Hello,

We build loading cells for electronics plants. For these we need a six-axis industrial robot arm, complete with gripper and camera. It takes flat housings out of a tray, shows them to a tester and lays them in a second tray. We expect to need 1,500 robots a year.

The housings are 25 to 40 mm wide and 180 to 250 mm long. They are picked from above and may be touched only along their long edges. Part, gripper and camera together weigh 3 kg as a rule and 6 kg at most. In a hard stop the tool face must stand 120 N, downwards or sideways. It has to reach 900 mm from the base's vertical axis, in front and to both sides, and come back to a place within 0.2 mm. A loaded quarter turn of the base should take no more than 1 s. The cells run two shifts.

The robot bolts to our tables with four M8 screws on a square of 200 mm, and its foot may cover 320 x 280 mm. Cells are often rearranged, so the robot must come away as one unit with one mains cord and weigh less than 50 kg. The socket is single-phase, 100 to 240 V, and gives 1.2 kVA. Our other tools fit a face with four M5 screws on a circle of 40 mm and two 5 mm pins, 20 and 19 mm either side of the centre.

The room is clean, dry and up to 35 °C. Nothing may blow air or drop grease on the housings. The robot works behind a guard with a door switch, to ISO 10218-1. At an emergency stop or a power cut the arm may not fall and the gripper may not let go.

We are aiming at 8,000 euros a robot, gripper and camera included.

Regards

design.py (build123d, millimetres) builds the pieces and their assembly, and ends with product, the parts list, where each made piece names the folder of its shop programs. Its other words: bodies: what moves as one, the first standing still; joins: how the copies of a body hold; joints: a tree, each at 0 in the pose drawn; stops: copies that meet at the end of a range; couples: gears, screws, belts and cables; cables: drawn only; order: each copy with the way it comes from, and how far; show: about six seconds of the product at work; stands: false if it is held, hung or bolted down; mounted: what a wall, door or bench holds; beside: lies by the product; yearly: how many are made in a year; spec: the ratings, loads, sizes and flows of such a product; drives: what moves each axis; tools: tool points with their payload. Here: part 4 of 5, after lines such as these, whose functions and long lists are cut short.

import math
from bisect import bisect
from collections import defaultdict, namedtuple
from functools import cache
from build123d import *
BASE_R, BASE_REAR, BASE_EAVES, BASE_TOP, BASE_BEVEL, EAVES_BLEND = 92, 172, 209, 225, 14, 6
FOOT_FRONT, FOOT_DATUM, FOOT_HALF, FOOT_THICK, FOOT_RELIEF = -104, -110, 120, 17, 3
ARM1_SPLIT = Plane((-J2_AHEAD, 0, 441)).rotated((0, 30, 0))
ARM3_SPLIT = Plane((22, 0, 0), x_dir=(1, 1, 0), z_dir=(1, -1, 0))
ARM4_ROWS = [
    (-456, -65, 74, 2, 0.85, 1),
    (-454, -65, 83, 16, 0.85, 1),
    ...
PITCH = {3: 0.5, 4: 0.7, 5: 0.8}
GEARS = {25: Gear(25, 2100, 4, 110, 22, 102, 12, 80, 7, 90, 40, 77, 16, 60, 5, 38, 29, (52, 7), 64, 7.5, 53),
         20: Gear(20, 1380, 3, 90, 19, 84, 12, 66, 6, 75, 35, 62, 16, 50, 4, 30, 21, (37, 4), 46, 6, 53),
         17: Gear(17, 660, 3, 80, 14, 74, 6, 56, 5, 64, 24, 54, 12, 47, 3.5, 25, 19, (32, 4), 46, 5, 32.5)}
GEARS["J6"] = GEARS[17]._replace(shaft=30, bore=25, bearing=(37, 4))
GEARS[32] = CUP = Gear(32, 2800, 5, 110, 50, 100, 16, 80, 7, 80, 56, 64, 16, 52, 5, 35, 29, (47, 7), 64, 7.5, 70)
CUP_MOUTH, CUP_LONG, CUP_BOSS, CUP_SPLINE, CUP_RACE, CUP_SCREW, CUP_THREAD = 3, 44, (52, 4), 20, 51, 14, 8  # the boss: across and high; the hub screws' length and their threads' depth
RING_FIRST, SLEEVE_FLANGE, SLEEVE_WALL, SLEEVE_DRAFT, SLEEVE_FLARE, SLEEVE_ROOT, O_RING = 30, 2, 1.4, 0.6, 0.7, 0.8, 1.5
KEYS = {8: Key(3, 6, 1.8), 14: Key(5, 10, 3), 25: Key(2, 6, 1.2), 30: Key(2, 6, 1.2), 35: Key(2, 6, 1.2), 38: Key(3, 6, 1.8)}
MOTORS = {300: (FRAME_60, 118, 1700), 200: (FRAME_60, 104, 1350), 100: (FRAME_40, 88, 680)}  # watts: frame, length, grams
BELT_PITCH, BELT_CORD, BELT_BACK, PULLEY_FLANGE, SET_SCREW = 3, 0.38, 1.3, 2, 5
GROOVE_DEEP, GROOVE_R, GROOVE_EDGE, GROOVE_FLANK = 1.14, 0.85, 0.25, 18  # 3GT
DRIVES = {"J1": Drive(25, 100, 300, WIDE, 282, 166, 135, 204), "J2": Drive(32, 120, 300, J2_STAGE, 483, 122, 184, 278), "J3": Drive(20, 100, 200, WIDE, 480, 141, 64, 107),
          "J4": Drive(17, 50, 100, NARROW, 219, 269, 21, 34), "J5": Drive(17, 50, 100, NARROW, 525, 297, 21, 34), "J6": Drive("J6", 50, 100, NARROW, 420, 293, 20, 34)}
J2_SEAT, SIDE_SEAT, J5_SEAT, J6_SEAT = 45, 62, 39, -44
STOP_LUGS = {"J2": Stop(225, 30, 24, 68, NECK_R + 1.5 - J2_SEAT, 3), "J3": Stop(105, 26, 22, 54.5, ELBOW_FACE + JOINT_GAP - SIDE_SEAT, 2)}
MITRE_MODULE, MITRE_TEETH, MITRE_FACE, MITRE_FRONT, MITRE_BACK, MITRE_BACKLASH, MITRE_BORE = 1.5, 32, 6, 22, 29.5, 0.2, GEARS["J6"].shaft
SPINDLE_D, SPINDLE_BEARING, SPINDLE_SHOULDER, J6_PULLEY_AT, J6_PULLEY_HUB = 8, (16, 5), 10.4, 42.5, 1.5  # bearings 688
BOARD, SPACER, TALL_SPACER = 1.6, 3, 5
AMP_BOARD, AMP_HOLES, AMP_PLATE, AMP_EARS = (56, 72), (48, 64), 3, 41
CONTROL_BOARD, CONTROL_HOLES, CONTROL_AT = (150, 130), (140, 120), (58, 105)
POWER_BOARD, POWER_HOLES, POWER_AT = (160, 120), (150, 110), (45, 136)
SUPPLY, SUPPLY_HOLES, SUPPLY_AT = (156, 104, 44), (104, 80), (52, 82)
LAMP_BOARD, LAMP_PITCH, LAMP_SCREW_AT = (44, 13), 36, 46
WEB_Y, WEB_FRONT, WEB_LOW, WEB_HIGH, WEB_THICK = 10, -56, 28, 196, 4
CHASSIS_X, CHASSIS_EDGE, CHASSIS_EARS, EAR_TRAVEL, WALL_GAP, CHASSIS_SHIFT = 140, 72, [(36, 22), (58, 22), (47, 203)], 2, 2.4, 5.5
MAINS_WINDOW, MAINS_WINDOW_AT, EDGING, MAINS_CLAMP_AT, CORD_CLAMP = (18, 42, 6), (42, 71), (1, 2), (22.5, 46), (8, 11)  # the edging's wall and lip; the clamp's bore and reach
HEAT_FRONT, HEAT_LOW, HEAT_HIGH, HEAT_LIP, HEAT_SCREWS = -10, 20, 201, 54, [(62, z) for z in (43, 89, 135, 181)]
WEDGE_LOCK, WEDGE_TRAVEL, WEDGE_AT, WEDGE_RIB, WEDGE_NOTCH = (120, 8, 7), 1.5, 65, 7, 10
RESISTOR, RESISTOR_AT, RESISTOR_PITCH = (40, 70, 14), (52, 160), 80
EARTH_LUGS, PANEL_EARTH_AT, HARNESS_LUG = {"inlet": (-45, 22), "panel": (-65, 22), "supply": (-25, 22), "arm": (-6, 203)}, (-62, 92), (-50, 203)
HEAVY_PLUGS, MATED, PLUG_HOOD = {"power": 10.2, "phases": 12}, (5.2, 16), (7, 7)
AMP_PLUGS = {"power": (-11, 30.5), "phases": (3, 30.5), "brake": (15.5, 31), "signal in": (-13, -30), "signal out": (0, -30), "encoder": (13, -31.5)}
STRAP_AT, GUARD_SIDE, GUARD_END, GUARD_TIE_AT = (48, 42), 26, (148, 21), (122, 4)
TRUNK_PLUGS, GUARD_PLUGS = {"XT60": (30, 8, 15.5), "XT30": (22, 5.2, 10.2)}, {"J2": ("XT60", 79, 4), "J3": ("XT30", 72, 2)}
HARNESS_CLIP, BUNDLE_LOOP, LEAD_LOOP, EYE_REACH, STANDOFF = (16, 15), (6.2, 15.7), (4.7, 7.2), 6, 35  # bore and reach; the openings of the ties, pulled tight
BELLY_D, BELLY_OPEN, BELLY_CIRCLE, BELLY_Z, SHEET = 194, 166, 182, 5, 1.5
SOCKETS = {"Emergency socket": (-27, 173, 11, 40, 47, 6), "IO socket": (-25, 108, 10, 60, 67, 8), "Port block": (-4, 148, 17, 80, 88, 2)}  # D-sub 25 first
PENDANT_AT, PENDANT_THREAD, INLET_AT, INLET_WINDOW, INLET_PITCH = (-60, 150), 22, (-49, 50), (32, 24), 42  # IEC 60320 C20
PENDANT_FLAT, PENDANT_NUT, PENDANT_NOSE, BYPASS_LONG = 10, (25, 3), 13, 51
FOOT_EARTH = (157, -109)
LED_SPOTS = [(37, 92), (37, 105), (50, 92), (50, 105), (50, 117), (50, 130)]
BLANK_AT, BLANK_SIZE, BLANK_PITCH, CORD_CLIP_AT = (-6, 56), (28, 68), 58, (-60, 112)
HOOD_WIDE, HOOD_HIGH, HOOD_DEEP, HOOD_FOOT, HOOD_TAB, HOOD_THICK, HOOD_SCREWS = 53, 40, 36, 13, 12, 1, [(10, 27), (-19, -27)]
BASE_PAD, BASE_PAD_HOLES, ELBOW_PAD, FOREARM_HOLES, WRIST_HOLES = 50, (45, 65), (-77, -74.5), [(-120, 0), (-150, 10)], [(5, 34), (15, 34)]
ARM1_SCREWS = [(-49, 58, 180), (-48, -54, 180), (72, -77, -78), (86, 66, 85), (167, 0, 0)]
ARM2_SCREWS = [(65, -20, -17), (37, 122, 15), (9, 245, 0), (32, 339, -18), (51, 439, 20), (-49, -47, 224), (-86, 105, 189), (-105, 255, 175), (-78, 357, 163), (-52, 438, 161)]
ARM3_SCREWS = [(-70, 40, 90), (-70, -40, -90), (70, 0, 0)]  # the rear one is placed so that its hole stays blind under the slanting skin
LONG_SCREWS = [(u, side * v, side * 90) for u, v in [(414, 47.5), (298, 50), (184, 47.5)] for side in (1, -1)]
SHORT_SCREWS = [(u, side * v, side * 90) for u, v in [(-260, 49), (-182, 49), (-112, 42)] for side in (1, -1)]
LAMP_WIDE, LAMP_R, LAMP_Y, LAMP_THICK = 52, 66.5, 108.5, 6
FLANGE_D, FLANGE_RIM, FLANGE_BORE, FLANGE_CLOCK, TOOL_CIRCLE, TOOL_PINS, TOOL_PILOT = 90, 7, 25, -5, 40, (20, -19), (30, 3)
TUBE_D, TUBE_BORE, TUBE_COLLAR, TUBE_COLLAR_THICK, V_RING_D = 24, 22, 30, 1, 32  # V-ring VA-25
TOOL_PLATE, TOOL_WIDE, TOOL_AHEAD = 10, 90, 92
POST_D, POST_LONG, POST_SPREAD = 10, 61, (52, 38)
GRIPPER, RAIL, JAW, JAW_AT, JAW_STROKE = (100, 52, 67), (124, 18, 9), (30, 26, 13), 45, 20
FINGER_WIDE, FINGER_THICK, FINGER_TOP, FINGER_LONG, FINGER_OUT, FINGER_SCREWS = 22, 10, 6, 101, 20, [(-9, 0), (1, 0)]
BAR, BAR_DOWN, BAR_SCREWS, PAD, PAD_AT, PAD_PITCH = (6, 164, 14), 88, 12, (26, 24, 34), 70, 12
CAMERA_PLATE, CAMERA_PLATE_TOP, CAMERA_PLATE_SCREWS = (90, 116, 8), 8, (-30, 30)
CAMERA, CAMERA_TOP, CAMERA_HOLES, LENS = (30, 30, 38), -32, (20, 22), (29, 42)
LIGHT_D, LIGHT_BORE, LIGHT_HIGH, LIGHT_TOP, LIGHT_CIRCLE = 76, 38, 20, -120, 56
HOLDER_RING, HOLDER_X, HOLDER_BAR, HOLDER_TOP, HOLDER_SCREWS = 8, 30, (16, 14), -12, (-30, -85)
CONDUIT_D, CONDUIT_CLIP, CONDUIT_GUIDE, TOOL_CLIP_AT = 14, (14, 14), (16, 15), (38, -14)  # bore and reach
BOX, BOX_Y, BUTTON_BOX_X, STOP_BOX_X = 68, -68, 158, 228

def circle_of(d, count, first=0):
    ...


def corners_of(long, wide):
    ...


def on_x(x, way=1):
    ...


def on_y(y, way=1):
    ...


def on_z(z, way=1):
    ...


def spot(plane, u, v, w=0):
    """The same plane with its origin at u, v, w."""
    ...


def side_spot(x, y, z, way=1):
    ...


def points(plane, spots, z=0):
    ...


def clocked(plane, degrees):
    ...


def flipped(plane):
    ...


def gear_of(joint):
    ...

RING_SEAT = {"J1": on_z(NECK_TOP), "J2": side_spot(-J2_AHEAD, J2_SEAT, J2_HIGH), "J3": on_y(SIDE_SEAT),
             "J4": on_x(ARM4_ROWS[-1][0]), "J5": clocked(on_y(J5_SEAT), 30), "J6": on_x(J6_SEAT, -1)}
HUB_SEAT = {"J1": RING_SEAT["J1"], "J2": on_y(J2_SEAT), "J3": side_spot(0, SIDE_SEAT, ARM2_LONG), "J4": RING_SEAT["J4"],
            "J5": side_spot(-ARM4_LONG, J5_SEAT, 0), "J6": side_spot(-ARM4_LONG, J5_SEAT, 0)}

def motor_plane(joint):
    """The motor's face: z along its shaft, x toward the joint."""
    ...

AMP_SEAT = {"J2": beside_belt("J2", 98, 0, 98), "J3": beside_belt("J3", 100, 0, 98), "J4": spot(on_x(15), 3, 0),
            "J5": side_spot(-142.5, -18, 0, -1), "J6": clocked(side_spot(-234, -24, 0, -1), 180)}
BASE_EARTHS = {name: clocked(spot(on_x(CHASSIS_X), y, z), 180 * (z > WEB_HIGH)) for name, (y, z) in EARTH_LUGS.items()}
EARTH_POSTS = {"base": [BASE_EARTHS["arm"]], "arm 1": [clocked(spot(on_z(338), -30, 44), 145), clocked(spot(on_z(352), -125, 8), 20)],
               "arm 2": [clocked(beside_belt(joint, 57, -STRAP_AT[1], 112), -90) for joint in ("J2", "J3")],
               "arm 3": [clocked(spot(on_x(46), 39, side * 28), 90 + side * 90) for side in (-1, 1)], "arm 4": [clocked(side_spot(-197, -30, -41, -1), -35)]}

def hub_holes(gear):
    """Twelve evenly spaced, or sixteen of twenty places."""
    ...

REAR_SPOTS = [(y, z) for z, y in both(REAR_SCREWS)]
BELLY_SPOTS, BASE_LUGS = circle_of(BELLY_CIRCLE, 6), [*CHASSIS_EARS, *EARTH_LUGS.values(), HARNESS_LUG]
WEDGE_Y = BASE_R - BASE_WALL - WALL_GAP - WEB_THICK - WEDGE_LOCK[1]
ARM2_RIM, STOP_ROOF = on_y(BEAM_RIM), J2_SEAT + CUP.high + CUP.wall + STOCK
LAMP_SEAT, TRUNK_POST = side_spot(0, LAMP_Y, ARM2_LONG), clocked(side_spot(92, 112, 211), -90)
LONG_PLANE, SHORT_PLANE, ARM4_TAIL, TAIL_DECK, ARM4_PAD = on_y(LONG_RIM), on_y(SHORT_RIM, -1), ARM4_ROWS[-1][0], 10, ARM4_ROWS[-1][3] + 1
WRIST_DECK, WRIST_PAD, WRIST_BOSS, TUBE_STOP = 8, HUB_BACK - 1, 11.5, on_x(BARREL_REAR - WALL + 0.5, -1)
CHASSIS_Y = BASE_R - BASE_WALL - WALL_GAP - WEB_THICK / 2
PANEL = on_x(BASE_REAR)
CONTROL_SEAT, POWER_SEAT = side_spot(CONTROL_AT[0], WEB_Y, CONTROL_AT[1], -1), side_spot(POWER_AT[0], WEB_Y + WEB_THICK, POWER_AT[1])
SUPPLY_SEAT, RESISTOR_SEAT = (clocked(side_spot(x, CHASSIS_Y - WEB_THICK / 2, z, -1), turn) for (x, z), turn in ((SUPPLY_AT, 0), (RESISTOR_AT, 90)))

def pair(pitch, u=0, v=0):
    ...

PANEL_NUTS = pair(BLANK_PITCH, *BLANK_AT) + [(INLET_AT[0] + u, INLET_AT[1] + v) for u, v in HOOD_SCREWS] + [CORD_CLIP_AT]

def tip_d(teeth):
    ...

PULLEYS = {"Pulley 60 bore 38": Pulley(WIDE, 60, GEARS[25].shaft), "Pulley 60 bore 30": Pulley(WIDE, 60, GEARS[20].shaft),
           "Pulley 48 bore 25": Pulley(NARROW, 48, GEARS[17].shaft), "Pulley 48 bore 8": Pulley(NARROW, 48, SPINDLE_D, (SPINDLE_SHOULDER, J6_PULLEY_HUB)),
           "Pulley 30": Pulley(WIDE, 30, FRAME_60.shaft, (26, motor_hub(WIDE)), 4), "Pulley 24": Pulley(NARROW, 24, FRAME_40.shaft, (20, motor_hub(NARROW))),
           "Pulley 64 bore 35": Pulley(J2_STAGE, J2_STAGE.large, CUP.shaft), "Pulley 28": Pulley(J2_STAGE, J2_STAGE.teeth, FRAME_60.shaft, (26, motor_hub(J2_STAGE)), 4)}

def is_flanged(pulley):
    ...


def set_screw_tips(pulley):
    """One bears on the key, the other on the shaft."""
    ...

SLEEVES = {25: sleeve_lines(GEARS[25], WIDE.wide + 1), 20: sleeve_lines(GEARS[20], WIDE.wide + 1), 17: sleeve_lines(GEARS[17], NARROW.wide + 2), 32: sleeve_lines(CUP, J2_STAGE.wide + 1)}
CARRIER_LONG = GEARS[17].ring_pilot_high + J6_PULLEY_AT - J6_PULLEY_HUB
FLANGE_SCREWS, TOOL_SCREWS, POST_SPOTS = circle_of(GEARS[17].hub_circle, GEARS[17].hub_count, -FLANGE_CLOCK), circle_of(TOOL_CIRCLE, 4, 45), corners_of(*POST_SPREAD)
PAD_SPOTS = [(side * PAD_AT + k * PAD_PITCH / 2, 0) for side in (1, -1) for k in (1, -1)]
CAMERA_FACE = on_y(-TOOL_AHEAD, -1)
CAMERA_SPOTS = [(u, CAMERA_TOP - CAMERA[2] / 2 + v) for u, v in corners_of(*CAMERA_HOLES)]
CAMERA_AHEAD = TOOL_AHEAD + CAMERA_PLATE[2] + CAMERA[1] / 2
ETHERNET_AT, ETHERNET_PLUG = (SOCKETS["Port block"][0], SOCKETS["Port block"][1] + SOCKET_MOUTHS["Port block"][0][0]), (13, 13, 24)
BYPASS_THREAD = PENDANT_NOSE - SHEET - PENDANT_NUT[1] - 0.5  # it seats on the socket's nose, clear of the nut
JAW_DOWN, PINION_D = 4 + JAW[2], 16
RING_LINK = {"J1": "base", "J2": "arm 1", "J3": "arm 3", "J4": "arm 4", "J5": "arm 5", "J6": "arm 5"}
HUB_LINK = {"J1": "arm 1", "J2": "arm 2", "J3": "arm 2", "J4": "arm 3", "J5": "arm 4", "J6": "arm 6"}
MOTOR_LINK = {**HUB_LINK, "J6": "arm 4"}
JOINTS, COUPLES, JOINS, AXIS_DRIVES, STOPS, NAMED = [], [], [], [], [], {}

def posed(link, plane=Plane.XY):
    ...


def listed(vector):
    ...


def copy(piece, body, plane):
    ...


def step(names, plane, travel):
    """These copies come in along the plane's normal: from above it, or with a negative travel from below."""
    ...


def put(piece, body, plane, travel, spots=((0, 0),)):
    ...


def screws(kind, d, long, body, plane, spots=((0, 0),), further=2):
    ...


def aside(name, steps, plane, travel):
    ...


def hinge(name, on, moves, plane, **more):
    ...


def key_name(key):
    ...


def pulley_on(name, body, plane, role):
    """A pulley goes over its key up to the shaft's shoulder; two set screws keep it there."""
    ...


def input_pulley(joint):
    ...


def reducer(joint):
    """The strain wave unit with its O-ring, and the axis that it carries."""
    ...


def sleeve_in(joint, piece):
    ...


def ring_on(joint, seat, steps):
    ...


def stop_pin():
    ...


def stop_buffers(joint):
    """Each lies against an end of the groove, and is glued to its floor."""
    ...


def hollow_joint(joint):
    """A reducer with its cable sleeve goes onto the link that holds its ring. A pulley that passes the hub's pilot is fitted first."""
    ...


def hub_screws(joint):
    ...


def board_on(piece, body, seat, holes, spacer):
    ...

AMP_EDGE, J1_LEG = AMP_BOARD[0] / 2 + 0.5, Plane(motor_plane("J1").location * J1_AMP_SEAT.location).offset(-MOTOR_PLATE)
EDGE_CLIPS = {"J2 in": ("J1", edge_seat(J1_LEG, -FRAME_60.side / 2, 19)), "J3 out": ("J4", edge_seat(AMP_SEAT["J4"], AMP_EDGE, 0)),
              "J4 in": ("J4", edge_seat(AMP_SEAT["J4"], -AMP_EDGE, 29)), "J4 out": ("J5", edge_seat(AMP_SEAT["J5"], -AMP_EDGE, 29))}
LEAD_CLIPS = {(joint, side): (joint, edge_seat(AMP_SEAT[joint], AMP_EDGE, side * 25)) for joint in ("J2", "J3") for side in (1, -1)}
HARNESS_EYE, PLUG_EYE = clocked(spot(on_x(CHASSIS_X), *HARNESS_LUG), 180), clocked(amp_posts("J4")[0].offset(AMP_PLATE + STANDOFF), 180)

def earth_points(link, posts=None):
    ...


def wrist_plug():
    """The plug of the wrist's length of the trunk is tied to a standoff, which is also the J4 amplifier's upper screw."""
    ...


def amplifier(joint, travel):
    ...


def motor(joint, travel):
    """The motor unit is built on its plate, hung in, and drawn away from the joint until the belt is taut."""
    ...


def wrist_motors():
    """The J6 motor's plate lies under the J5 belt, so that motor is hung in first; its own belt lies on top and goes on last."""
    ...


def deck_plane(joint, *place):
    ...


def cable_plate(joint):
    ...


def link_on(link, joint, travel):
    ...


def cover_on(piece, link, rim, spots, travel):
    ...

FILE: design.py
def wrist():
    """Arm 5 with both reducers, the mitre pair and the flange."""
    cross, along, inner, outer = posed("arm 5", on_y(0)), posed("arm 5", on_x(0, -1)), "Shaft bearing inner", "Shaft bearing outer"
    steps = [link_on("arm 5", "J5", 10)]
    seat, unit = reducer("J5")
    back, carrier = sleeve_in("J5", "Bearing carrier")
    bearings = [step([copy(inner, "J6 shaft", at), copy(outer, "arm 5", at)], back, travel) for at, travel in ((back.offset(-SLEEVE_FLANGE), -10), (back.offset(CARRIER_LONG - SPINDLE_BEARING[1]), 10))]
    shaft, pinion = copy("Bevel shaft", "J6 shaft", cross), copy("Mitre gear", "J6 shaft", cross)
    steps += ring_on("J5", seat, [*unit, *carrier, *bearings, *input_pulley("J5"), *aside("bevel shaft", [step(shaft, cross, 10), step(pinion, cross, -15)], cross, -70),
                                  *pulley_on(f"Pulley 48 bore {SPINDLE_D}", "J6 shaft", cross.offset(J5_SEAT + J6_PULLEY_AT), ("J6", "large pulley"))])
    seat, unit = reducer("J6")
    wheel, tube = copy("Mitre gear", "J6 input", clocked(along, 180 / MITRE_TEETH)), put("Wrist tube", "arm 5", posed("arm 5", TUBE_STOP), 65)
    hinge("J6 shaft", "arm 5", "J6 shaft", back)
    COUPLES.append({"follows": "J6 shaft", "drive": "J6 input", "ratio": -1, "between": [pinion, wheel]})
    JOINS.extend([[pinion, shaft, "press"], [wheel, NAMED["J6", "wave"], "press"]])  # ground seats, each up to its shoulder
    JOINS.append([tube["put"][0], "Arm 5-1", "glue"])  # retaining compound
    face, seal = posed("arm 6"), put("Wrist seal", "arm 5", posed("arm 5", TUBE_STOP).offset(TUBE_COLLAR_THICK), 65)  # it shuts the gears' grease in for life
    JOINS.append([seal["put"][0], tube["put"][0], "press"])
    return [*steps, tube, seal, *ring_on("J6", seat, [*unit, step(wheel, along, -15)]), put("Flange", "arm 6", face, -15),
            screws("Cap", 3, 16, "arm 6", flipped(face.offset(3.5)), [(u, -v) for u, v in FLANGE_SCREWS])]


def controller():
    """The controller slides in a little to one side, and is pushed across to the wall. The wedge locks squeeze its heat sheet; then the screws in the slotted ears are tightened."""
    base, flange, supply = posed("base"), posed("base", on_x(CHASSIS_X + WEB_THICK)), posed("base", SUPPLY_SEAT)
    back, resistor = flipped(supply).offset(WEB_THICK), posed("base", RESISTOR_SEAT)
    plate, sheet = put("Heat plate", "base", base, 10), put("Wall heat sheet", "base", posed("base", side_spot(WEDGE_AT, CHASSIS_Y + WEB_THICK / 2, (HEAT_LOW + HEAT_HIGH) / 2)), 10)
    JOINS.append([sheet["put"][0], plate["put"][0], "glue"])  # self-adhesive
    # The supply's leads are screwed to its terminals here, in the open; their other ends are plugged.
    hot = [plate, put("Power supply", "base", supply, 10), screws("Sunk", 4, 10, "base", back, corners_of(*SUPPLY_HOLES)),
           put("Braking resistor", "base", resistor, 10), screws("Pan", 3, 6, "base", resistor.offset(2), pair(RESISTOR_PITCH)), sheet]
    edging = {"put": [copy("Window edging", "base", spot(flange, *MAINS_WINDOW_AT, -WEB_THICK))], "in_place": "wound"}  # a strip, bent round the window's edge
    steps = [put("Controller plate", "base", base, 10), edging, *board_on("Control board", "base", posed("base", CONTROL_SEAT), CONTROL_HOLES, TALL_SPACER),
             *board_on("Power board", "base", posed("base", POWER_SEAT), POWER_HOLES, TALL_SPACER), *aside("supply unit", hot, back, 60), screws("Button", 4, 8, "base", flange, HEAT_SCREWS),
             put("Cord clamp", "base", flange, 10, [MAINS_CLAMP_AT]), screws("Pan", 3, 8, "base", flange.offset(2.6), [MAINS_CLAMP_AT])]
    locks = [copy("Wedge lock", "base", spot(base, WEDGE_AT, WEDGE_Y, z)) for z in (HEAT_LOW + WEDGE_LOCK[2] / 2, HEAT_HIGH - WEDGE_LOCK[2] / 2)]
    JOINS.extend([lock, plate["put"][0], "clamp"] for lock in locks)
    eye = posed("base", HARNESS_EYE)
    return [put("Harness eye tie", "base", eye, 10), screws("Cap", 4, 8, "base", eye.offset(2)), {"group": "controller", "steps": steps},
            {"put": ["@controller"], "path": [listed(base.y_dir * -CHASSIS_SHIFT), listed(base.x_dir * 240)]}, step(locks, flange, 180),
            put("Washer M4", "base", flange, 10, CHASSIS_EARS), screws("Cap", 4, 10, "base", flange.offset(0.8), CHASSIS_EARS), *earth_points("base", BASE_EARTHS.values())]


def connector_plate():
    panel = posed("base", PANEL)
    face, inlet, steps = panel.offset(SHEET), clocked(spot(panel, *INLET_AT), 90), [put("Connector plate", "base", panel, 10)]
    inside, earth = flipped(panel), flipped(spot(panel, *PANEL_EARTH_AT))
    clinched = [put("Clinch nut", "base", inside, 5, [(u, -v) for u, v in PANEL_NUTS]), put("Earth stud", "base", earth.offset(-SHEET), -12)]
    JOINS.extend([name, "Connector plate-1", "press"] for pressed in clinched for name in pressed["put"])
    steps += [*clinched, put("Lock washer", "base", earth, 10), put("Earth terminal", "base", earth.offset(0.8), 10), put("Nut M4", "base", earth.offset(1.6), 10)]
    for name, (y, z, wide, high, pitch, nose) in SOCKETS.items():
        steps += [put(name, "base", panel, -15, [(y, z)]), screws("Pan", 3, 6, "base", face, pair(pitch, y, z))]
    steps += [put("Mains inlet", "base", inlet, -15), screws("Pan", 3, 6, "base", inlet.offset(SHEET), pair(INLET_PITCH)), put("Indicator", "base", face, 12, LED_SPOTS),
              put("Thin nut M4", "base", inside, 10, [(u, -v) for u, v in LED_SPOTS]), put("Pendant socket", "base", panel, -15, [PENDANT_AT]), put("Pendant nut", "base", face, 15, [PENDANT_AT]),
              put("Bypass plug", "base", panel.offset(PENDANT_NOSE - BYPASS_THREAD), 12, [PENDANT_AT]),
              put("Slot blank", "base", face, 10, [BLANK_AT]), screws("Pan", 3, 6, "base", face.offset(SHEET), pair(BLANK_PITCH, *BLANK_AT)),
              put("Cord clamp", "base", clocked(spot(face, *CORD_CLIP_AT), 180), 10), screws("Pan", 3, 6, "base", face.offset(2.6), [CORD_CLIP_AT])]
    stop, io, ports = SOCKETS.values()
    # The mains and I/O plugs are held by their contact springs, the RJ45 by its latch, and the D-sub by two jack screws
    JOINS.extend([["Mains plug-1", "Mains inlet-1", "press"], ["Emergency plug-1", "Emergency socket-1", "press"], ["IO plug-1", "IO socket-1", "press"], ["Ethernet plug-1", "Port block-1", "press"]])
    hood = spot(face, *INLET_AT)
    return [*aside("connector plate", steps, panel, 40), screws("Pan", 4, 8, "base", face, REAR_SPOTS), put("Mains plug", "base", inlet.offset(SHEET + 3), 15),
            put("IO plug", "base", face.offset(io[5]), 15, [io]), put("Ethernet plug", "base", face.offset(ports[5]), 15, [ETHERNET_AT]),
            put("Emergency plug", "base", face.offset(stop[5]), 15, [stop]), put("Power cable cover", "base", hood, 40), screws("Pan", 3, 6, "base", hood.offset(HOOD_THICK), HOOD_SCREWS)]


def tooling():
    face = posed("arm 6")
    top, down = face.offset(-TOOL_PLATE - POST_LONG), flipped(face)
    # The round pin places the plate; the diamond pin only clocks it, and takes up the scatter of their distance.
    plate, pins = put("Tool plate", "arm 6", face, 10), step([copy(pin, "arm 6", spot(face, x, 0, -6)) for pin, x in zip(("Dowel", "Diamond pin"), TOOL_PINS)], face, 10)
    JOINS.extend([pin, plate["put"][0], "press"] for pin in pins["put"])
    steps = [*aside("tool plate", [plate, pins, put("Post", "arm 6", top, -10, POST_SPOTS), screws("Cap", 5, 16, "arm 6", face.offset(-5.5), POST_SPOTS)], face, -20),
             screws("Cap", 5, 16, "arm 6", down.offset(TOOL_PLATE), TOOL_SCREWS)]
    seats = {f"jaw {k}": spot(clocked(top, turn), JAW_AT, 0, -GRIPPER[2] - JAW_DOWN) for k, turn in ((1, 0), (2, 180))}
    case, jaws = copy("Gripper", "arm 6", top), [copy("Jaw", body, seat) for body, seat in seats.items()]
    pinion = copy("Gripper pinion", "gripper pinion", top.offset(-GRIPPER[2]))
    steps += [step([case, pinion, *jaws], face, -20), screws("Cap", 5, 75, "arm 6", flipped(top).offset(GRIPPER[2]), POST_SPOTS)]
    for jaw, (body, seat) in zip(jaws, seats.items()):
        JOINTS.append({"name": body, "type": "slide", "on": "arm 6", "moves": body, "at": listed(seat.offset(JAW_DOWN - 5).origin), "axis": listed(-seat.x_dir), "range": [0, JAW_STROKE]})
        STOPS.extend({"joint": body, "at": at, "between": [jaw, case]} for at in (0, JAW_STROKE))
        bar = Plane(seat.from_local_coords((FINGER_OUT - FINGER_THICK - BAR[0], 0, -BAR_DOWN)), x_dir=seat.y_dir, z_dir=seat.x_dir)
        pads = [copy("Pad", body, Plane(bar.from_local_coords((side * PAD_AT, 0, 0)), x_dir=seat.z_dir, z_dir=-seat.y_dir)) for side in (1, -1)]
        fitted = []
        for piece, spots in zip(pads, (PAD_SPOTS[:2], PAD_SPOTS[2:])):
            inserts = put("Insert M4", body, bar, 12, spots)
            JOINS.extend([insert, piece, "press"] for insert in inserts["put"])
            fitted += aside(f"{piece} with inserts", [step(piece, bar, -10), inserts], bar, -10)
        finger = [step(copy("Finger", body, Plane(seat.origin, x_dir=seat.x_dir, z_dir=-seat.y_dir)), seat, 10), put("Cross bar", body, bar, -10),
                  screws("Cap", 4, 16, body, bar.offset(BAR[0] + FINGER_THICK), circle_of(BAR_SCREWS, 2)), *fitted,
                  put("Lock washer", body, bar.offset(BAR[0]), 5, PAD_SPOTS), screws("Cap", 4, 14, body, bar.offset(BAR[0] + 0.8), PAD_SPOTS)]
        steps += [*aside(f"{body} finger", finger, seat, -20), screws("Cap", 4, 12, body, flipped(seat).offset(FINGER_TOP), FINGER_SCREWS)]
    AXIS_DRIVES.append({"joint": "jaw 1", "by": [case, pinion], "rated": 100, "peak": 140, "speed": 60, "brake": True})
    hinge("gripper pinion", "arm 6", "gripper pinion", top.offset(20 - GRIPPER[2]))
    COUPLES.extend([{"follows": "gripper pinion", "drive": "jaw 1", "ratio": math.degrees(2 / PINION_D), "between": [pinion, jaws[0]], "unit": True},
                    {"follows": "jaw 2", "drive": "gripper pinion", "ratio": math.radians(PINION_D / 2), "between": [jaws[1], pinion], "unit": True}])
    front, eye, light = posed("arm 6", CAMERA_FACE), spot(face, 0, -CAMERA_AHEAD, CAMERA_TOP - CAMERA[2]), spot(face, 0, -CAMERA_AHEAD, LIGHT_TOP)
    holder, inserts = put("Light holder", "arm 6", light, 10), put("Insert M4", "arm 6", flipped(front.offset(CAMERA_PLATE[2])), 12, [(HOLDER_X, -z) for z in HOLDER_SCREWS])
    JOINS.extend([insert, holder["put"][0], "press"] for insert in inserts["put"])  # knurled, and melted in with a hot tip
    lamp = [holder, inserts, put("Ring light", "arm 6", light, -10), screws("Cap", 3, 12, "arm 6", light.offset(HOLDER_RING), circle_of(LIGHT_CIRCLE, 3, 90 + 75))]
    vision = [put("Camera plate", "arm 6", front, 10), step(copy("Camera", "arm 6", eye), front, 10), screws("Cap", 3, 12, "arm 6", flipped(front), [(u, -v) for u, v in CAMERA_SPOTS]),
              put("Lens", "arm 6", eye, -10), *aside("ring light", lamp, light, -120), screws("Cap", 4, 16, "arm 6", flipped(front), [(HOLDER_X, -z) for z in HOLDER_SCREWS])]
    return [*steps, *aside("camera", vision, front, 20), screws("Cap", 4, 16, "arm 6", front.offset(CAMERA_PLATE[2]), [(x, -TOOL_PLATE / 2) for x in CAMERA_PLATE_SCREWS])]


# The conduit is clamped on the base and on the tool plate. Between them it slides in its guides, which sit in the accessory holes.
CLIPS = {"base": clocked(side_spot(BASE_PAD, -BASE_R - 1.5, BASE_PAD_HOLES[1], -1), 110), "arm 6": clocked(flipped(spot(on_z(-TOOL_PLATE), *TOOL_CLIP_AT)), 180)}
GUIDES = {"arm 4": spot(on_z(ARM4_PAD), *FOREARM_HOLES[0]), "arm 5": clocked(side_spot(WRIST_HOLES[1][0], WRIST_PAD, WRIST_HOLES[1][1], -1), -35)}
TIE_MOUNT = spot(on_z(ARM4_ROWS[-1][3]), -255, 0)


def conduit_clips():
    JOINS.append(["Tie mount-1", "Arm 4-1", "glue"])  # self-adhesive
    seats = [(piece, link, posed(link, seat)) for piece, places in (("Conduit clip", CLIPS), ("Conduit guide", GUIDES)) for link, seat in places.items()]
    return [put("Tie mount", "arm 4", posed("arm 4", TIE_MOUNT), 10)] + [s for piece, link, seat in seats for s in (put(piece, link, seat, 10), screws("Pan", 4, 8, link, seat.offset(2.6)))]


def switch_box(name, x, high, lid):
    at = spot(Plane.XY, x, BOX_Y)
    return step([copy(f"{name} box", "base", at), copy(f"{name} box lid", "base", at.offset(high)), copy(f"{name} button", "base", at.offset(high + lid))], at, 50)


START_BOX, STOP_BOX = (36, 32), (46, 26)  # heights of base and lid
BELLY, LAMP, FOOT_EARTH_SEAT = posed("base", on_z(BELLY_Z, -1)), posed("arm 2", LAMP_SEAT), posed("base", spot(on_z(FOOT_THICK - 0.5), *FOOT_EARTH))
# Set screws, and the screws of reducers, motors, flange and tooling, go in with medium thread locker; those of the pads and the light holder go in dry.
ORDER = [
    {"put": [copy("Base", "base", posed("base"))]},
    stop_pin(), *hollow_joint("J1"), link_on("arm 1", "J1", 80), hub_screws("J1"), *earth_points("arm 1"), *motor("J1", 170), *cable_plate("J1"),
    *hollow_joint("J2"), *cover_on("Arm 1 cover", "arm 1", ARM1_SPLIT, ARM1_SCREWS, 60),
    *aside("lower arm", [link_on("arm 2", "J2", 10), stop_buffers("J2"), stop_buffers("J3")], posed("arm 2", ARM2_RIM), 70), hub_screws("J2"), *input_pulley("J2"),
    *aside("elbow", [link_on("arm 3", "J3", 10), *hollow_joint("J3")], posed("arm 2", ARM2_RIM), -70), hub_screws("J3"), *input_pulley("J3"),
    *amplifier("J2", 40), *amplifier("J3", 40), *motor("J2", 150), *motor("J3", 140), *cable_plate("J2"), *cable_plate("J3"), *earth_points("arm 2"),
    put("Harness clip", "arm 2", posed("arm 2", TRUNK_POST), 10), screws("Pan", 4, 10, "arm 2", posed("arm 2", TRUNK_POST).offset(2.6)),
    put("Lamp lens", "arm 2", LAMP, 15), put("Lamp board", "arm 2", flipped(spot(LAMP, 0, LAMP_SCREW_AT, LAMP_THICK + BOARD)), -15),
    screws("Pan", 3, 12, "arm 2", spot(LAMP, 0, LAMP_SCREW_AT, LAMP_THICK + BOARD), circle_of(LAMP_PITCH, 2)),
    *aside("forearm", [link_on("arm 4", "J4", 10), *hollow_joint("J4")], posed("arm 3", on_x(0)), -50), hub_screws("J4"), *motor("J4", 130), *amplifier("J4", 80),
    *wrist_plug(), *earth_points("arm 3"),
    *aside("wrist", wrist(), posed("arm 4", LONG_PLANE), -45), hub_screws("J5"), *wrist_motors(), *amplifier("J5", 40), *amplifier("J6", 30), *earth_points("arm 4"),
    *controller(), *connector_plate(), put("Bottom plate", "base", BELLY, 15), screws("Button", 4, 8, "base", BELLY.offset(SHEET), BELLY_SPOTS),
    *cover_on("Arm 2 cover", "arm 2", ARM2_RIM, ARM2_SCREWS, 40),
    *cover_on("Arm 3 cover", "arm 3", ARM3_SPLIT, ARM3_SCREWS, 90), *cover_on("Arm 4 long cover", "arm 4", LONG_PLANE, LONG_SCREWS, 30),
    *cover_on("Arm 4 short cover", "arm 4", SHORT_PLANE, SHORT_SCREWS, 30),
    put("Lock washer", "base", FOOT_EARTH_SEAT, 5), screws("Pan", 4, 8, "base", FOOT_EARTH_SEAT.offset(0.8)),
    *tooling(), *conduit_clips(), switch_box("Start", BUTTON_BOX_X, *START_BOX), switch_box("Stop", STOP_BOX_X, *STOP_BOX),
]


# ================================================================ cables
# Where the plugs lie on each board
POWER_PLUGS = {"supply": (-64, 32), "resistor": (46, 8), "thermal switch": (46, 22), "control": (12, 52), "bus": (62, 16)}
CONTROL_PLUGS = {"signal": (-57, 58), "power": (-36, 58), "lamp": (-18, 59), "pendant": (48, 58),
                 "stop": (68, 45), "ports": (68, 26), "inputs": (68, 2), "outputs": (68, -26), "indicators": (68, -47)}
STRANDS = {"earth": (2.5, "#4c9a2a plastic", -6.5), "signal": (4.5, "grey plastic", -3), "power": (6, "#b8441e plastic", 2.25), "lamp": (2.5, "white plastic", 6.5),
           "phases": (4.5, "black rubber", 0), "brake": (2.5, "#d8b400 plastic", 3.7), "encoder": (3, "#3a66b0 plastic", -4), "spur": (4, "#b8441e plastic", 0)}  # diameter, colour, place across the bundle
CABLES = []


def via(link, *places):
    return via_plane(link, Plane.XY, *places)


def via_plane(link, plane, *places):
    return [(link, posed(link, plane).from_local_coords(tuple(p))) for p in places]


def facing(link, plane):
    return posed(link, plane).y_dir


def headings(way):
    runs = [(b[1] - a[1]).normalized() / (b[1] - a[1]).length for a, b in zip(way, way[1:])]
    return [(a + b).normalized() for a, b in zip(runs[:1] + runs, runs + runs[-1:])]


def lead(d, finish, way):
    CABLES.append({"d": d, "finish": finish, "through": [[link, listed(p), listed(t)] for (link, p), t in zip(way, headings(way))]})


def wire(kind, way):
    lead(*STRANDS[kind][:2], way)


def alongside(way, across, offset, at_end=None):
    """The way of one strand of a flat bundle, which may twist evenly until it lies along at_end."""
    sides, twist = [], 0
    for t in headings(way):
        across = (across - t * across.dot(t)).normalized()
        sides.append((across, t.cross(across)))
    if at_end:
        twist = math.atan2(at_end.dot(sides[-1][1]), at_end.dot(across)) / (len(way) - 1)
    return [(link, p + (u * math.cos(k * twist) + v * math.sin(k * twist)) * offset) for k, ((link, p), (u, v)) in enumerate(zip(way, sides))]


def amp_top(joint):
    return (J1_LEG if joint == "J1" else AMP_SEAT[joint]).offset(AMP_PLATE + SPACER + BOARD)


def via_amp(joint, *places):
    return via_plane(MOTOR_LINK[joint], amp_top(joint), *places)


def via_guard(joint, *places):
    """Along and across the belt, and above the guard."""
    return via_plane("arm 2", deck_plane(joint, 0, 0), *places)


def amp_plug(joint, plug, *then):
    """Out of the end of a heavy plug's hood, or straight up from a small one; then on, over the board."""
    u, v = AMP_PLUGS[plug]
    if plug in HEAVY_PLUGS:
        return via_amp(joint, *[(u + math.copysign(HEAVY_PLUGS[plug] / 2 + out, u), v, MATED[1] + PLUG_HOOD[1] / 2) for out in (0, 2)], *then)
    return via_amp(joint, (u, v, 2.5), (u, v, 8), *then)


def board_plug(seat, place, high=10):
    """Straight up to the top of the mated plug."""
    return via_plane("base", seat, *[(*place, TALL_SPACER + BOARD + up) for up in (2.5, high)])


def earth_end(link, post):
    """Out of a ring terminal's barrel."""
    return via_plane(link, post, (0, 14, 2), (0, 17, 2))


def motor_back(joint):
    frame, long, grams = MOTORS[DRIVES[joint].watts]
    return motor_plane(joint).offset(frame.encoder - long)

def motor_end(joint, kind):
    frame, (u, side) = MOTORS[DRIVES[joint].watts][0], {"phases": (0, 1), "brake": (5, 1), "encoder": (0, -1)}[kind]
    v = side * frame.side * (-0.4 if joint in GUARD_PLUGS else 0.4)
    return via_plane(MOTOR_LINK[joint], motor_back(joint), *([(13, v, -4.5 - u), (8, v, -3.5 - u)] if joint == "J6" else [(u, v, -13), (u, v, -10)]))


def through_sleeve(joint):
    """From the reducer's back to the pulley's side."""
    gear, seat = gear_of(joint), RING_SEAT[joint]
    back, front = -gear.ring_pilot_high - SLEEVE_FLANGE, gear.pulley_at + DRIVES[joint].stage.wide
    return via_plane(RING_LINK[joint], seat, (0, 0, back + 3), (0, 0, back + 11)) + via_plane(HUB_LINK[joint], HUB_SEAT[joint], (0, 0, front - 14), (0, 0, front - 6))


def deck_tie(joint, place, way):
    middle = deck_plane(joint, *place).offset(BUNDLE_LOOP[0] / 2)
    return MOTOR_LINK[joint], Plane(middle.origin, x_dir=middle.x_dir * way, z_dir=middle.z_dir * way)


def edge_tie(joint, edge, way, loop=BUNDLE_LOOP):
    along = amp_top(joint).z_dir * way
    return MOTOR_LINK[joint], Plane(edge.from_local_coords((1.2 + loop[0] / 2, 0, 0)), x_dir=along, z_dir=along.cross(edge.y_dir))


# The middle of each tie: x along the harness, away from the base, and y across it.
TIES = {"J1 in": ("base", spot(HARNESS_EYE, 0, EYE_REACH + BUNDLE_LOOP[1] / 2, 1 + BUNDLE_LOOP[0] / 2)), "J1 out": deck_tie("J1", (STRAP_AT[0], 0), -1),
        "J2 out": deck_tie("J2", (STRAP_AT[0], 0), 1), "J2 guard": deck_tie("J2", GUARD_TIE_AT, 1), "J3 guard": deck_tie("J3", GUARD_TIE_AT, -1), "J3 in": deck_tie("J3", (STRAP_AT[0], 0), -1),
        **{name: edge_tie(*clip, 1 if "out" in name else -1) for name, clip in EDGE_CLIPS.items()}, **{name: edge_tie(*clip, -1, LEAD_LOOP) for name, clip in LEAD_CLIPS.items()}}


def in_tie(name, across):
    return via_plane(*TIES[name], (-3, across, 0), (3, across, 0))


def tied(name, kind):
    return in_tie(name, STRANDS[kind][2])


def bundle(kind, first, way, last, shift=0):
    """One strand of the harness, from tie to tie."""
    middle = in_tie(first, 0)[1:] + way + in_tie(last, 0)[:1]
    return tied(first, kind) + alongside(middle, facing(*TIES[first]), STRANDS[kind][2] + shift, facing(*TIES[last]))[1:-1] + tied(last, kind)


def trunk_end(link, seat, kind, end):
    """Out of one end of an in-line plug."""
    long, high, wide = TRUNK_PLUGS[kind]
    return via_plane(link, seat, *[(end * (long / 2 + out), 0, high / 2 + 0.4 * (kind == "XT30")) for out in (0, 2)])


IN_LINE = {joint: ("arm 2", deck_plane(joint, *place), kind) for joint, (kind, *place) in GUARD_PLUGS.items()} | {"J4": ("arm 3", spot(PLUG_EYE, 0, EYE_REACH + TRUNK_PLUGS["XT30"][2] / 2, 1), "XT30")}
PANEL_EARTH = flipped(spot(PANEL, *PANEL_EARTH_AT)).offset(0.8)

# The harness from tie to tie. Its cables are torsion grade, good for 900 degrees a metre, and lie greased in the sleeves.
NO_LAMP = STRANDS["lamp"][0] / 2
RUNS = {"J1": ("J1 in", via("base", (132, -72, 188), (123, -76, 187), (60, -64, 188), (33, -45, 197), (7, -12, 225)) + through_sleeve("J1") + via("arm 1", (2, 0, 346), (-7, 7, 358)), "J1 out"),
        "J2": ("J2 in", via("arm 1", (-101, 14, 410), (-98, 26, 411)) + through_sleeve("J2") + via_guard("J2", (8, 0, 5), (19, 0, 9)), "J2 out"),
        "arm 2": ("J2 guard", via("arm 2", (63, 138, 168), (69, 133, 177)) + via_plane("arm 2", TRUNK_POST, *[(u, HARNESS_CLIP[1], HARNESS_CLIP[0] / 2 + 1.5) for u in (7, -7)])
                  + via("arm 2", (75, 131, 247), (72, 137, 256)), "J3 guard"),
        "J3": ("J3 in", via_guard("J3", (18, 0, 9), (8, 0, 5)) + through_sleeve("J3")[::-1] + via("arm 3", (3, 43, -1)), "J3 out", NO_LAMP),
        "J4": ("J4 in", via("arm 3", (-10, -23, 21), (-18, -18, 16), (-32, -9, 7)) + through_sleeve("J4")[::-1] + via("arm 4", (-124, 4, 4), (-149, 8, 13), (-157, 7, 17)), "J4 out", NO_LAMP)}


def run(name, kind):
    return bundle(kind, *RUNS[name])


# The trunk is four lengths. Each parts from the next at an in-line plug that passes the sleeve beside it, as the power board's plug passes J1's:
# a belt, reducer or link comes off without a cut. The spurs are spliced on at the bench, and none is drawn through a joint.
SPLICES = {"J1": via("arm 1", (-134, 0, 409)), "J2": via_guard("J2", (107, 5, 4)), "J3": via_guard("J3", (107, 5, 4)),
           "J4": via("arm 3", (40, 35, 9)), "J5": via("arm 4", (-186, -53, 10))}
wire("power", board_plug(POWER_SEAT, POWER_PLUGS["bus"], 26) + via("base", (-18, 60, 160), (-13, 67, 177), (0, 57, 195), (63, 23, 203), (96, 9, 200), (142, -35, 187))
     + run("J1", "power") + via("arm 1", (-100, 22, 364), (-124, 17, 360), (-145, 7, 370), (-149, 0, 393)) + SPLICES["J1"] + run("J2", "power") + trunk_end(*IN_LINE["J2"], -1)[::-1])
wire("power", trunk_end(*IN_LINE["J2"], 1) + SPLICES["J2"] + run("arm 2", "power") + SPLICES["J3"] + trunk_end(*IN_LINE["J3"], 1)[::-1])
wire("power", trunk_end(*IN_LINE["J3"], -1) + run("J3", "power") + SPLICES["J4"] + via("arm 3", (54, 29, 24)) + trunk_end(*IN_LINE["J4"], -1)[::-1])
wire("power", trunk_end(*IN_LINE["J4"], 1) + via("arm 3", (51, -24, 30), (43, -29, 30)) + run("J4", "power") + via("arm 4", (-185, -49, 17)) + SPLICES["J5"]
     + via("arm 4", (-195, -55, -20)) + amp_plug("J6", "power")[::-1])
SPURS = {"J1": [(-25, 29, 19), (-32, 23, 16)], "J2": [(-33, 27, 26), (-36, 11, 34), (-21, 0, 36), (-1, 2, 33)], "J3": [(-41, 21, 31), (-40, 7, 35), (-3, -2, 31)],
         "J4": [(-28, 24, 21), (-28, 11, 24), (-16, 1, 26), (12, 2, 23)], "J5": [(-31, 25, 22)]}
for joint, swing in SPURS.items():
    wire("spur", amp_plug(joint, "power", *swing) + SPLICES[joint])

# The signal cable runs from amplifier to amplifier; the two sockets of each are wired alike.
wire("signal", board_plug(CONTROL_SEAT, CONTROL_PLUGS["signal"]) + via("base", (18, -31, 170), (57, -33, 185), (110, -22, 192), (134, -30, 192)) + run("J1", "signal")
     + via("arm 1", (-60, 21, 357), (-107, 28, 366), (-136, 13, 390), (-147, -16, 377)) + amp_plug("J1", "signal in")[::-1])
wire("signal", amp_plug("J1", "signal out", (-4, -25, 25), (-23, -2, 32), (-31, 9, 21)) + run("J2", "signal") + via_guard("J2", (63, -6, 7), (81, -21, 9), (85, -31, -11)) + amp_plug("J2", "signal in")[::-1])
wire("signal", amp_plug("J2", "signal out") + via_guard("J2", (98, -31, -4), (100, -15, 9), (101, -12, 9)) + run("arm 2", "signal")
     + via_guard("J3", (103, -11, 8), (102, -14, 8), (100, -30, -5)) + amp_plug("J3", "signal out")[::-1])
wire("signal", amp_plug("J3", "signal in") + via_guard("J3", (87, -31, -11), (80, -21, 10), (63, -6, 7)) + run("J3", "signal") + amp_plug("J4", "signal out", (3, -27, 20), (18, -15, 28), (33, -3, -1))[::-1])
wire("signal", amp_plug("J4", "signal in", (-16, -25, 22), (-28, -2, 31), (-34, 18, 18)) + run("J4", "signal") + amp_plug("J5", "signal in", (-15, -22, 21), (-23, 5, 25), (-30, 21, 12))[::-1])
wire("signal", amp_plug("J5", "signal out", (-8, -26, 23), (-20, -19, 28)) + via("arm 4", (-184, -50, -4)) + amp_plug("J6", "signal in", (-20, -23, 22))[::-1])
wire("lamp", board_plug(CONTROL_SEAT, CONTROL_PLUGS["lamp"]) + via("base", (55, -24, 168), (112, -23, 179), (135, -32, 181)) + run("J1", "lamp")
     + via("arm 1", (-56, 29, 351), (-111, 25, 382), (-144, 17, 399), (-126, 4, 417)) + run("J2", "lamp") + via_guard("J2", (66, 14, 3), (93, 16, 3), (108, 12, 3)) + run("arm 2", "lamp")
     + via_guard("J3", (98, 13, 4), (71, 11, 4)) + tied("J3 in", "lamp") + via_guard("J3", (30, 16, 5), (15, 35, 3), (-8, 41, -2), (-30, 31, -1), (-42, 14, 1))
     + via_plane("arm 2", LAMP_SEAT, *[(0, LAMP_SCREW_AT - 2, LAMP_THICK + BOARD + up) for up in (5, 2.5)]))

# An earth wire crosses each of J1 to J4, from casting to casting.
wire("earth", earth_end("base", BASE_EARTHS["arm"]) + via("base", (145, -18, 177), (146, -23, 179), (144, -40, 195)) + run("J1", "earth")
     + via("arm 1", (-37, 13, 358), (-46, 21, 346)) + earth_end("arm 1", EARTH_POSTS["arm 1"][0])[::-1])
TO_POST = [(57, -8, 4), (84, -33, -1), (85, -35, -4), (80, -41, -14)]
wire("earth", earth_end("arm 1", EARTH_POSTS["arm 1"][1]) + via("arm 1", (-137, 33, 360), (-151, 24, 379), (-128, 5, 399)) + run("J2", "earth")
     + via_guard("J2", *TO_POST) + earth_end("arm 2", EARTH_POSTS["arm 2"][0])[::-1])
wire("earth", earth_end("arm 2", EARTH_POSTS["arm 2"][1]) + via_guard("J3", *TO_POST[::-1]) + run("J3", "earth") + via("arm 3", (25, 38, -6), (41, 40, -3)) + earth_end("arm 3", EARTH_POSTS["arm 3"][0])[::-1])
wire("earth", earth_end("arm 3", EARTH_POSTS["arm 3"][1]) + via("arm 3", (51, 27, -5), (53, -5, 0), (36, -24, 17)) + run("J4", "earth")
     + via("arm 4", (-175, -37, 9), (-179, -36, -11)) + earth_end("arm 4", EARTH_POSTS["arm 4"][0])[::-1])

# Each motor's leads, as places over its amplifier
BESIDE_BELT = {"phases": [(25, 31, 14), (28, 30, 10)], "brake": [(25, 36, 18), (35, 33, 10)], "encoder": [(23, -32, 17), (33, -29, 9)]}
MOTOR_WAYS = {"J1": {"phases": [(38, 51, 17), (41, 63, 13), (35, 87, -14)], "brake": [(20, 56, 23), (23, 82, 4), (23, 87, -17)],
                     "encoder": [(13, -24, 23), (9, 9, 32), (0, 39, 25), (-10, 67, 10), (-22, 83, -25)]},
              "J2": BESIDE_BELT, "J3": BESIDE_BELT,
              "J4": {"phases": [(21, 26, 23), (24, 16, 31), (9, -2, 49), (-44, -14, 47)], "brake": [(14, 27, 16), (-4, -3, 23), (-30, -14, 36), (-40, -15, 36)],
                     "encoder": [(9, -27, 26), (-2, -18, 42), (-44, 9, 44)]},
              "J5": {"phases": [(29, 20, 21), (29, 0, 24), (6, -13, 29), (-13, -9, 31), (-34, 3, 28)], "brake": [(11, 23, 22), (-25, 2, 22), (-40, 5, 21)],
                     "encoder": [(9, -28, 17), (-19, -14, 21), (-41, -14, 18)]},
              "J6": {"phases": [(23, 26, 17), (32, 14, 8), (35, 5, 1)], "brake": [(18, 25, 17), (29, 5, 18), (35, -9, 2)], "encoder": [(14, -23, 23), (27, 12, 10), (32, 16, -4)]}}
DOWN_THE_POD = [(motor_plane, 36, 19, -26), (motor_back, 40, 1, -7), (motor_back, 28, 8, -32)]
for joint, ways in MOTOR_WAYS.items():
    for kind, side, across in (("phases", 1, -1.3), ("brake", 1, 2.3), ("encoder", -1, 0)):
        way = amp_plug(joint, kind, *ways[kind])
        if joint in GUARD_PLUGS:
            way += in_tie((joint, side), across) + [p for plane, u, v, w in DOWN_THE_POD for p in via_plane("arm 2", plane(joint), (u, -side * v - STRANDS[kind][2], w))]
        wire(kind, way + motor_end(joint, kind))

# In the base. The connector plate's leads have loops, so that it can stand 120 off while they are plugged.
# Live and neutral run in one sheath up to the clamp beside the edged window. Inlet, connector plate and supply are each earthed to a lug of their own.
GRIPPED = [(CHASSIS_X + WEB_THICK + CORD_CLAMP[0] / 2 + 1.5, MAINS_CLAMP_AT[0] + y, MAINS_CLAMP_AT[1] + CORD_CLAMP[1]) for y in (-5, 5)]
SHEATH = via("base", (BASE_REAR - 34, *INLET_AT), (134, -52, 50), (99, -57, 40), (89, -28, 28), (115, -9, 33), (117, -9, 34), (148, 10, 56), *GRIPPED)
lead(CORD_CLAMP[0], "black rubber", SHEATH)
for k, (colour, side) in enumerate([("#6b3d1e plastic", -1), ("#2a55c0 plastic", 1)]):
    (x, y, z), up = GRIPPED[1], 62 + 9 * k
    lead(3, colour, via("base", (BASE_REAR - 16, INLET_AT[0] + 6 * side, INLET_AT[1]), (BASE_REAR - 34, INLET_AT[0] + 1.6 * side, INLET_AT[1])))
    lead(3, colour, via("base", (x, y, z + 1.6 * side), (x - 1, y + 8, (z + up) / 2), (141, 44, up), (128, 52, up)))
wire("earth", earth_end("base", BASE_EARTHS["supply"]) + via("base", (146, -18, 60), (153, 10, 77), (150, 34, 80), (141, 45, 80), (128, 52, 80)))
wire("earth", earth_end("base", BASE_EARTHS["inlet"]) + via("base", (138, -37, 52), (105, -18, 56), (89, -33, 55), (95, -48, 56), (148, INLET_AT[0], 57), (BASE_REAR - 16, INLET_AT[0], 57)))
wire("earth", earth_end("base", BASE_EARTHS["panel"]) + via("base", (123, -78, 60), (120, -79, 61), (97, -64, 68), (100, -54, 67), (153, -52, 62)) + earth_end("base", PANEL_EARTH)[::-1])
for k, colour in enumerate(["#c02a1e plastic", "black plastic"]):  # 48 V and return; the two leads each of the braking resistor and its thermal switch
    u, v = POWER_PLUGS["supply"]
    lead(4, colour, via("base", (124, 48, 108 + 10 * k), (132 - 5 * k, 39, 126 + 4 * k), (131 - 3 * k, 52, 152 + 4 * k), (120, 59, 163 + 7 * k)) + board_plug(POWER_SEAT, (u, v + 7.2 * (k - 0.5)), 26)[::-1])
    for plug, pitch, z in (("resistor", 5, RESISTOR_AT[1] - 14), ("thermal switch", 2, RESISTOR_AT[1] + 10)):
        u, v = POWER_PLUGS[plug]
        end = via("base", *[(RESISTOR_AT[0] - RESISTOR[1] / 2 - out, 68, z + 4 * k) for out in (0, 4)])
        lead(2, "white plastic", end + board_plug(POWER_SEAT, (u + pitch * (k - 0.5), v), 26)[::-1])
wire("signal", board_plug(POWER_SEAT, POWER_PLUGS["control"]) + via("base", (32, 53, 207), (32, 40, 238), (32, -13, 233), (26, -28, 179)) + board_plug(CONTROL_SEAT, CONTROL_PLUGS["power"])[::-1])
IO_Y, IO_Z = SOCKETS["IO socket"][:2]
for plug, (y, z) in {"stop": SOCKETS["Emergency socket"][:2], "ports": (SOCKETS["Port block"][0] - 4, 140), "inputs": (IO_Y, IO_Z + 14), "outputs": (IO_Y, IO_Z - 14), "pendant": PENDANT_AT}.items():
    x, low = (at + place for at, place in zip(CONTROL_AT, CONTROL_PLUGS[plug]))
    loop = via("base", (x - 15, -21, low), (68, -28, low), (52, -46, low), (72, -69 if plug == "pendant" else -64, (low + z) / 2), (112, (y - 75) / 2, z), (146, y - 2, z), (BASE_REAR - 16, y, z))
    lead(4, "grey plastic", board_plug(CONTROL_SEAT, CONTROL_PLUGS[plug]) + loop)
for k, (y, z) in enumerate(LED_SPOTS):
    for colour, up in (("#c02a1e plastic", 1.3), ("black plastic", -1.3)):
        loop = [(x, out + up, high + 2 * k) for x, out, high in ((112, -16, 58), (70, -24, 60), (70, -48, 64), (120, -38, 68), (152, -16, 68))]
        lead(1, colour, board_plug(CONTROL_SEAT, (CONTROL_PLUGS["indicators"][0] + up, CONTROL_PLUGS["indicators"][1] + 2 * k - 5))
             + via("base", *loop, (158, y - 18, z - 6 + up), (BASE_REAR + SHEET - 9, y, z + up)))

# Outside: the mains cord, the leads of the two boxes, and the conduit to the tool.
CLAMPED = [(BASE_REAR + SHEET + 5.5, CORD_CLIP_AT[0] + y, CORD_CLIP_AT[1] - 11) for y in (-16, -4, 4)]
lead(8, "black rubber", via("base", (192, INLET_AT[0] - 16, INLET_AT[1]), (191, -80, 51), (186, -102, 76), *CLAMPED, (200, -39, 90), (232, -34, 35), (262, -20, 4.5), (310, 20, 4.5)))
for x, z in ((BUTTON_BOX_X, 166), (STOP_BOX_X, 180)):
    lead(6, "light grey plastic", via("base", (BOX_Y + BOX / 2 + 14, -x, 18), (20, -x, 14), (130, -x / 2 - 75, 10), (222, -120, z - 140), (256, -62, z - 75), (240, -32, z - 3), (BASE_REAR + SHEET + 42, -27, z)))


def through_clip(link, way=1):
    seat, (bore, reach) = (CLIPS[link], CONDUIT_CLIP) if link in CLIPS else (GUIDES[link], CONDUIT_GUIDE)
    return via_plane(link, seat, *[(u * way, reach, bore / 2 + 1.5) for u in (-8, 0, 8)])


# Of the conduit's 2.5 m between its two clamps, all six axes at their limits take 2.3; the slack lies in a bight behind the base
TIED = via("base", (122, -105, 178), (112, -35, 265)) + via("arm 5", (-3, -56, 54))
MOUTH = via("base", (238, -36, 92))
lead(7, "black rubber", via("base", (BASE_REAR + SHEET + 18, IO_Y, IO_Z), (212, IO_Y - 1, IO_Z - 2)) + MOUTH)
lead(5, "light grey plastic", via("base", *[(BASE_REAR + SHEET + ETHERNET_PLUG[2] + out, *ETHERNET_AT) for out in (2, 8)]) + MOUTH)
BIGHT = via("base", (108, 30, 270), (135, 105, 205), (180, 150, 60), (270, 225, 8), (365, 305, 70), (345, 285, 240))
CONDUIT = (MOUTH + via("base", (250, -64, 56), (215, -105, 28), (150, -110, 30), (85, -104, 31)) + through_clip("base")
           + via("base", (58, -103, 118)) + TIED[:1] + via("base", (140, -89, 234)) + TIED[1:2] + BIGHT
           + via("arm 2", (215, 200, 60), (140, 130, 250), (102, 84, 390)) + via("arm 3", (72, 60, 48), (10, 30, 88), (-47, 4, 90))
           + through_clip("arm 4", -1) + via_plane("arm 4", TIE_MOUNT, (0, 0, CONDUIT_GUIDE[0] / 2 + 2)) + via("arm 4", (-325, -2, 60)) + through_clip("arm 5", -1)
           + via("arm 5", (0, -17, 65)) + TIED[2:] + via("arm 5", (-40, -92, 18), (-82, -86, 2)) + through_clip("arm 6"))
lead(CONDUIT_D, "black plastic", CONDUIT)
CONDUIT_END = CONDUIT[-1:]
lead(5, "black rubber", CONDUIT_END + via("arm 6", (18, 1, -23), (15, 1, -36), (28, 0, -46), *[(GRIPPER[0] / 2 - 10, 0, up - TOOL_PLATE - POST_LONG) for up in (12, 8)]))
lead(5, "black rubber", CONDUIT_END + via("arm 6", (14, -8, -18), (2, -45, -22), (-13, -85, -20), (-12, -106, -14), (-3, -CAMERA_AHEAD, -16), (0, -CAMERA_AHEAD, CAMERA_TOP + 6)))
lead(3, "black rubber", CONDUIT_END + via("arm 6", (18, -8, -24), (16, -30, -42), (32, -62, -110), (27, -CAMERA_AHEAD + 27, LIGHT_TOP - 10)))
ORDER += [{"put": [copy("Conduit tie", link, Plane(at, z_dir=headings(CONDUIT)[CONDUIT.index((link, at))]).offset(-2.5))], "in_place": "tied"} for link, at in TIED]


# ================================================================ the list of pieces
def made(name, material, finish, **more):
    return {name: {"folder": name.lower().replace(" ", "_"), "material": material, "finish": finish, **more}}


def tapped(d, deep, plane, spots, male=False, pitch=None):
    return [{"male": male, "d": d, "pitch": pitch or PITCH[d], "from": listed(a), "to": listed(b)} for a, b in zip(points(plane, spots), points(plane, spots, -deep))]


def bought(name, what, material, finish, grams, threads=None):
    return {name: {"bought": what, "material": material, "finish": finish, "grams": round(grams, 2), **({"threads": threads} if threads else {})}}


WHITE, BLUE, CAST, BAR_ALLOY, SHEET_ALLOY, TURNING_STEEL = "#eef1f3", "#1536c4", "aluminium A356", "aluminium 6061-T6", "aluminium 5052-H32", "free-cutting steel 11SMnPb30"
PIECES = made("Arm 5", CAST, f"{BLUE} paint") | made("Flange", "steel C45", "nickel") | made("Bevel shaft", "steel C45", "steel")
PIECES |= made("Lamp lens", "acrylic", "clear") | made("Pad", "acrylic", "clear") | made("Light holder", "PETG", "#2fdc8c plastic")
for names, material, finish in [
        (["Base", "Arm 1", "Arm 2", "Arm 3", "Arm 4"], CAST, f"{WHITE} paint"),
        (["Arm 1 cover", "Arm 2 cover", "Arm 3 cover", "Arm 4 long cover", "Arm 4 short cover"], "ABS V0", f"{WHITE} plastic"),
        (["Connector plate", "Bottom plate", "Slot blank", "Power cable cover", "Cable plate", "Belt guard", "J1 motor plate", "Motor plate 60", "Motor plate 40"], "steel DC01", "zinc steel"),
        (["Controller plate", "Heat plate", "Amplifier plate", "Camera plate"], SHEET_ALLOY, "aluminium"),
        (["Wrist tube", "Tool plate", "Post", "Finger", "Cross bar"], BAR_ALLOY, "aluminium"),
        (["Slot washer", "Bearing carrier"], TURNING_STEEL, "blackened steel"),
        ([f"Cable sleeve {size}" for size in SLEEVES], "acetal (POM)", "white plastic"),
        (["Amplifier heat sheet", "Wall heat sheet"], "silicone", "grey rubber"),
        ([f"Stop buffer {joint}" for joint in STOP_LUGS], "TPU", "black rubber"),
        (["Amplifier board", "Control board", "Power board", "Lamp board"], "FR4", "green")]:
    for name in names:
        PIECES |= made(name, material, finish)
for name, p in PULLEYS.items():
    outside = (p.hub[0] if is_flanged(p) else tip_d(p.teeth) - 2 * GROOVE_DEEP) / 2
    threads = [thread for tip in set_screw_tips(p) for deep in [outside - math.hypot(tip.origin.X, tip.origin.Y)] for thread in tapped(p.set_screw, deep, tip.offset(deep), [(0, 0)])]
    grams = 0.0021 * ((tip_d(p.teeth) ** 2 - p.bore ** 2) * (p.stage.wide + 2 * PULLEY_FLANGE * is_flanged(p)) + (p.hub[0] ** 2 - p.bore ** 2) * p.hub[1])
    PIECES |= bought(name, f"timing pulley 3GT, {p.teeth} teeth, for belts of {p.stage.belt}, {'flanged, ' * is_flanged(p)}bore {p.bore} H7 with keyway", "aluminium", "aluminium", grams, threads)
for key in KEYS.values():
    PIECES |= bought(key_name(key), f"parallel key DIN 6885 A {key.side} x {key.side} x {key.long}", "steel", "steel", key.side ** 2 * key.long * 0.007)
for size, g in GEARS.items():
    unit = f"hollow strain wave reducer, size {g.size}, bore {g.bore}, ratio " + ", ".join(f"{drive.ratio} at {joint}" for joint, drive in DRIVES.items() if drive.unit == size)
    unit += ", made to order: wide bore, and the input shaft drawn out at the back" * (size == "J6")
    unit += ", made to order: CSG-32 cup gear set (178 N m rated, 281 mean, 459 repeated peak), no flange, hollow shaft through the hub" * (g == CUP)
    back, hub = tapped(3, 5, on_z(-g.ring_pilot_high, -1), circle_of(g.sleeve_circle, 3)), tapped(g.screw, CUP_THREAD if g == CUP else 3 * g.screw, on_z(g.high), hub_holes(g))
    flexspline, spline, bearing, wave = (g.grams * share for share in ((0.13, 0.32, 0.3, 0.23) if g == CUP else (0.2, 0.39, 0.19, 0.19)))
    PIECES |= bought(f"Flexspline {size}", unit, "steel", "steel", flexspline, hub if g == CUP else back)
    PIECES |= bought(f"Circular spline {size}", unit, "steel", "steel", spline, back if g == CUP else hub)
    PIECES |= bought(f"Output bearing {size}", unit, "steel", "blackened steel", bearing) | bought(f"Input bearing {size}", unit, "steel", "steel", (g.bearing[0] ** 2 - g.shaft ** 2) * g.bearing[1] * 0.004)
    PIECES |= bought(f"Wave generator {size}", unit, "steel", "steel", wave)
    PIECES[f"O-ring {g.ring_pilot + 6}"] = {"bought": f"ORING {g.ring_pilot + 6}x{O_RING}"}
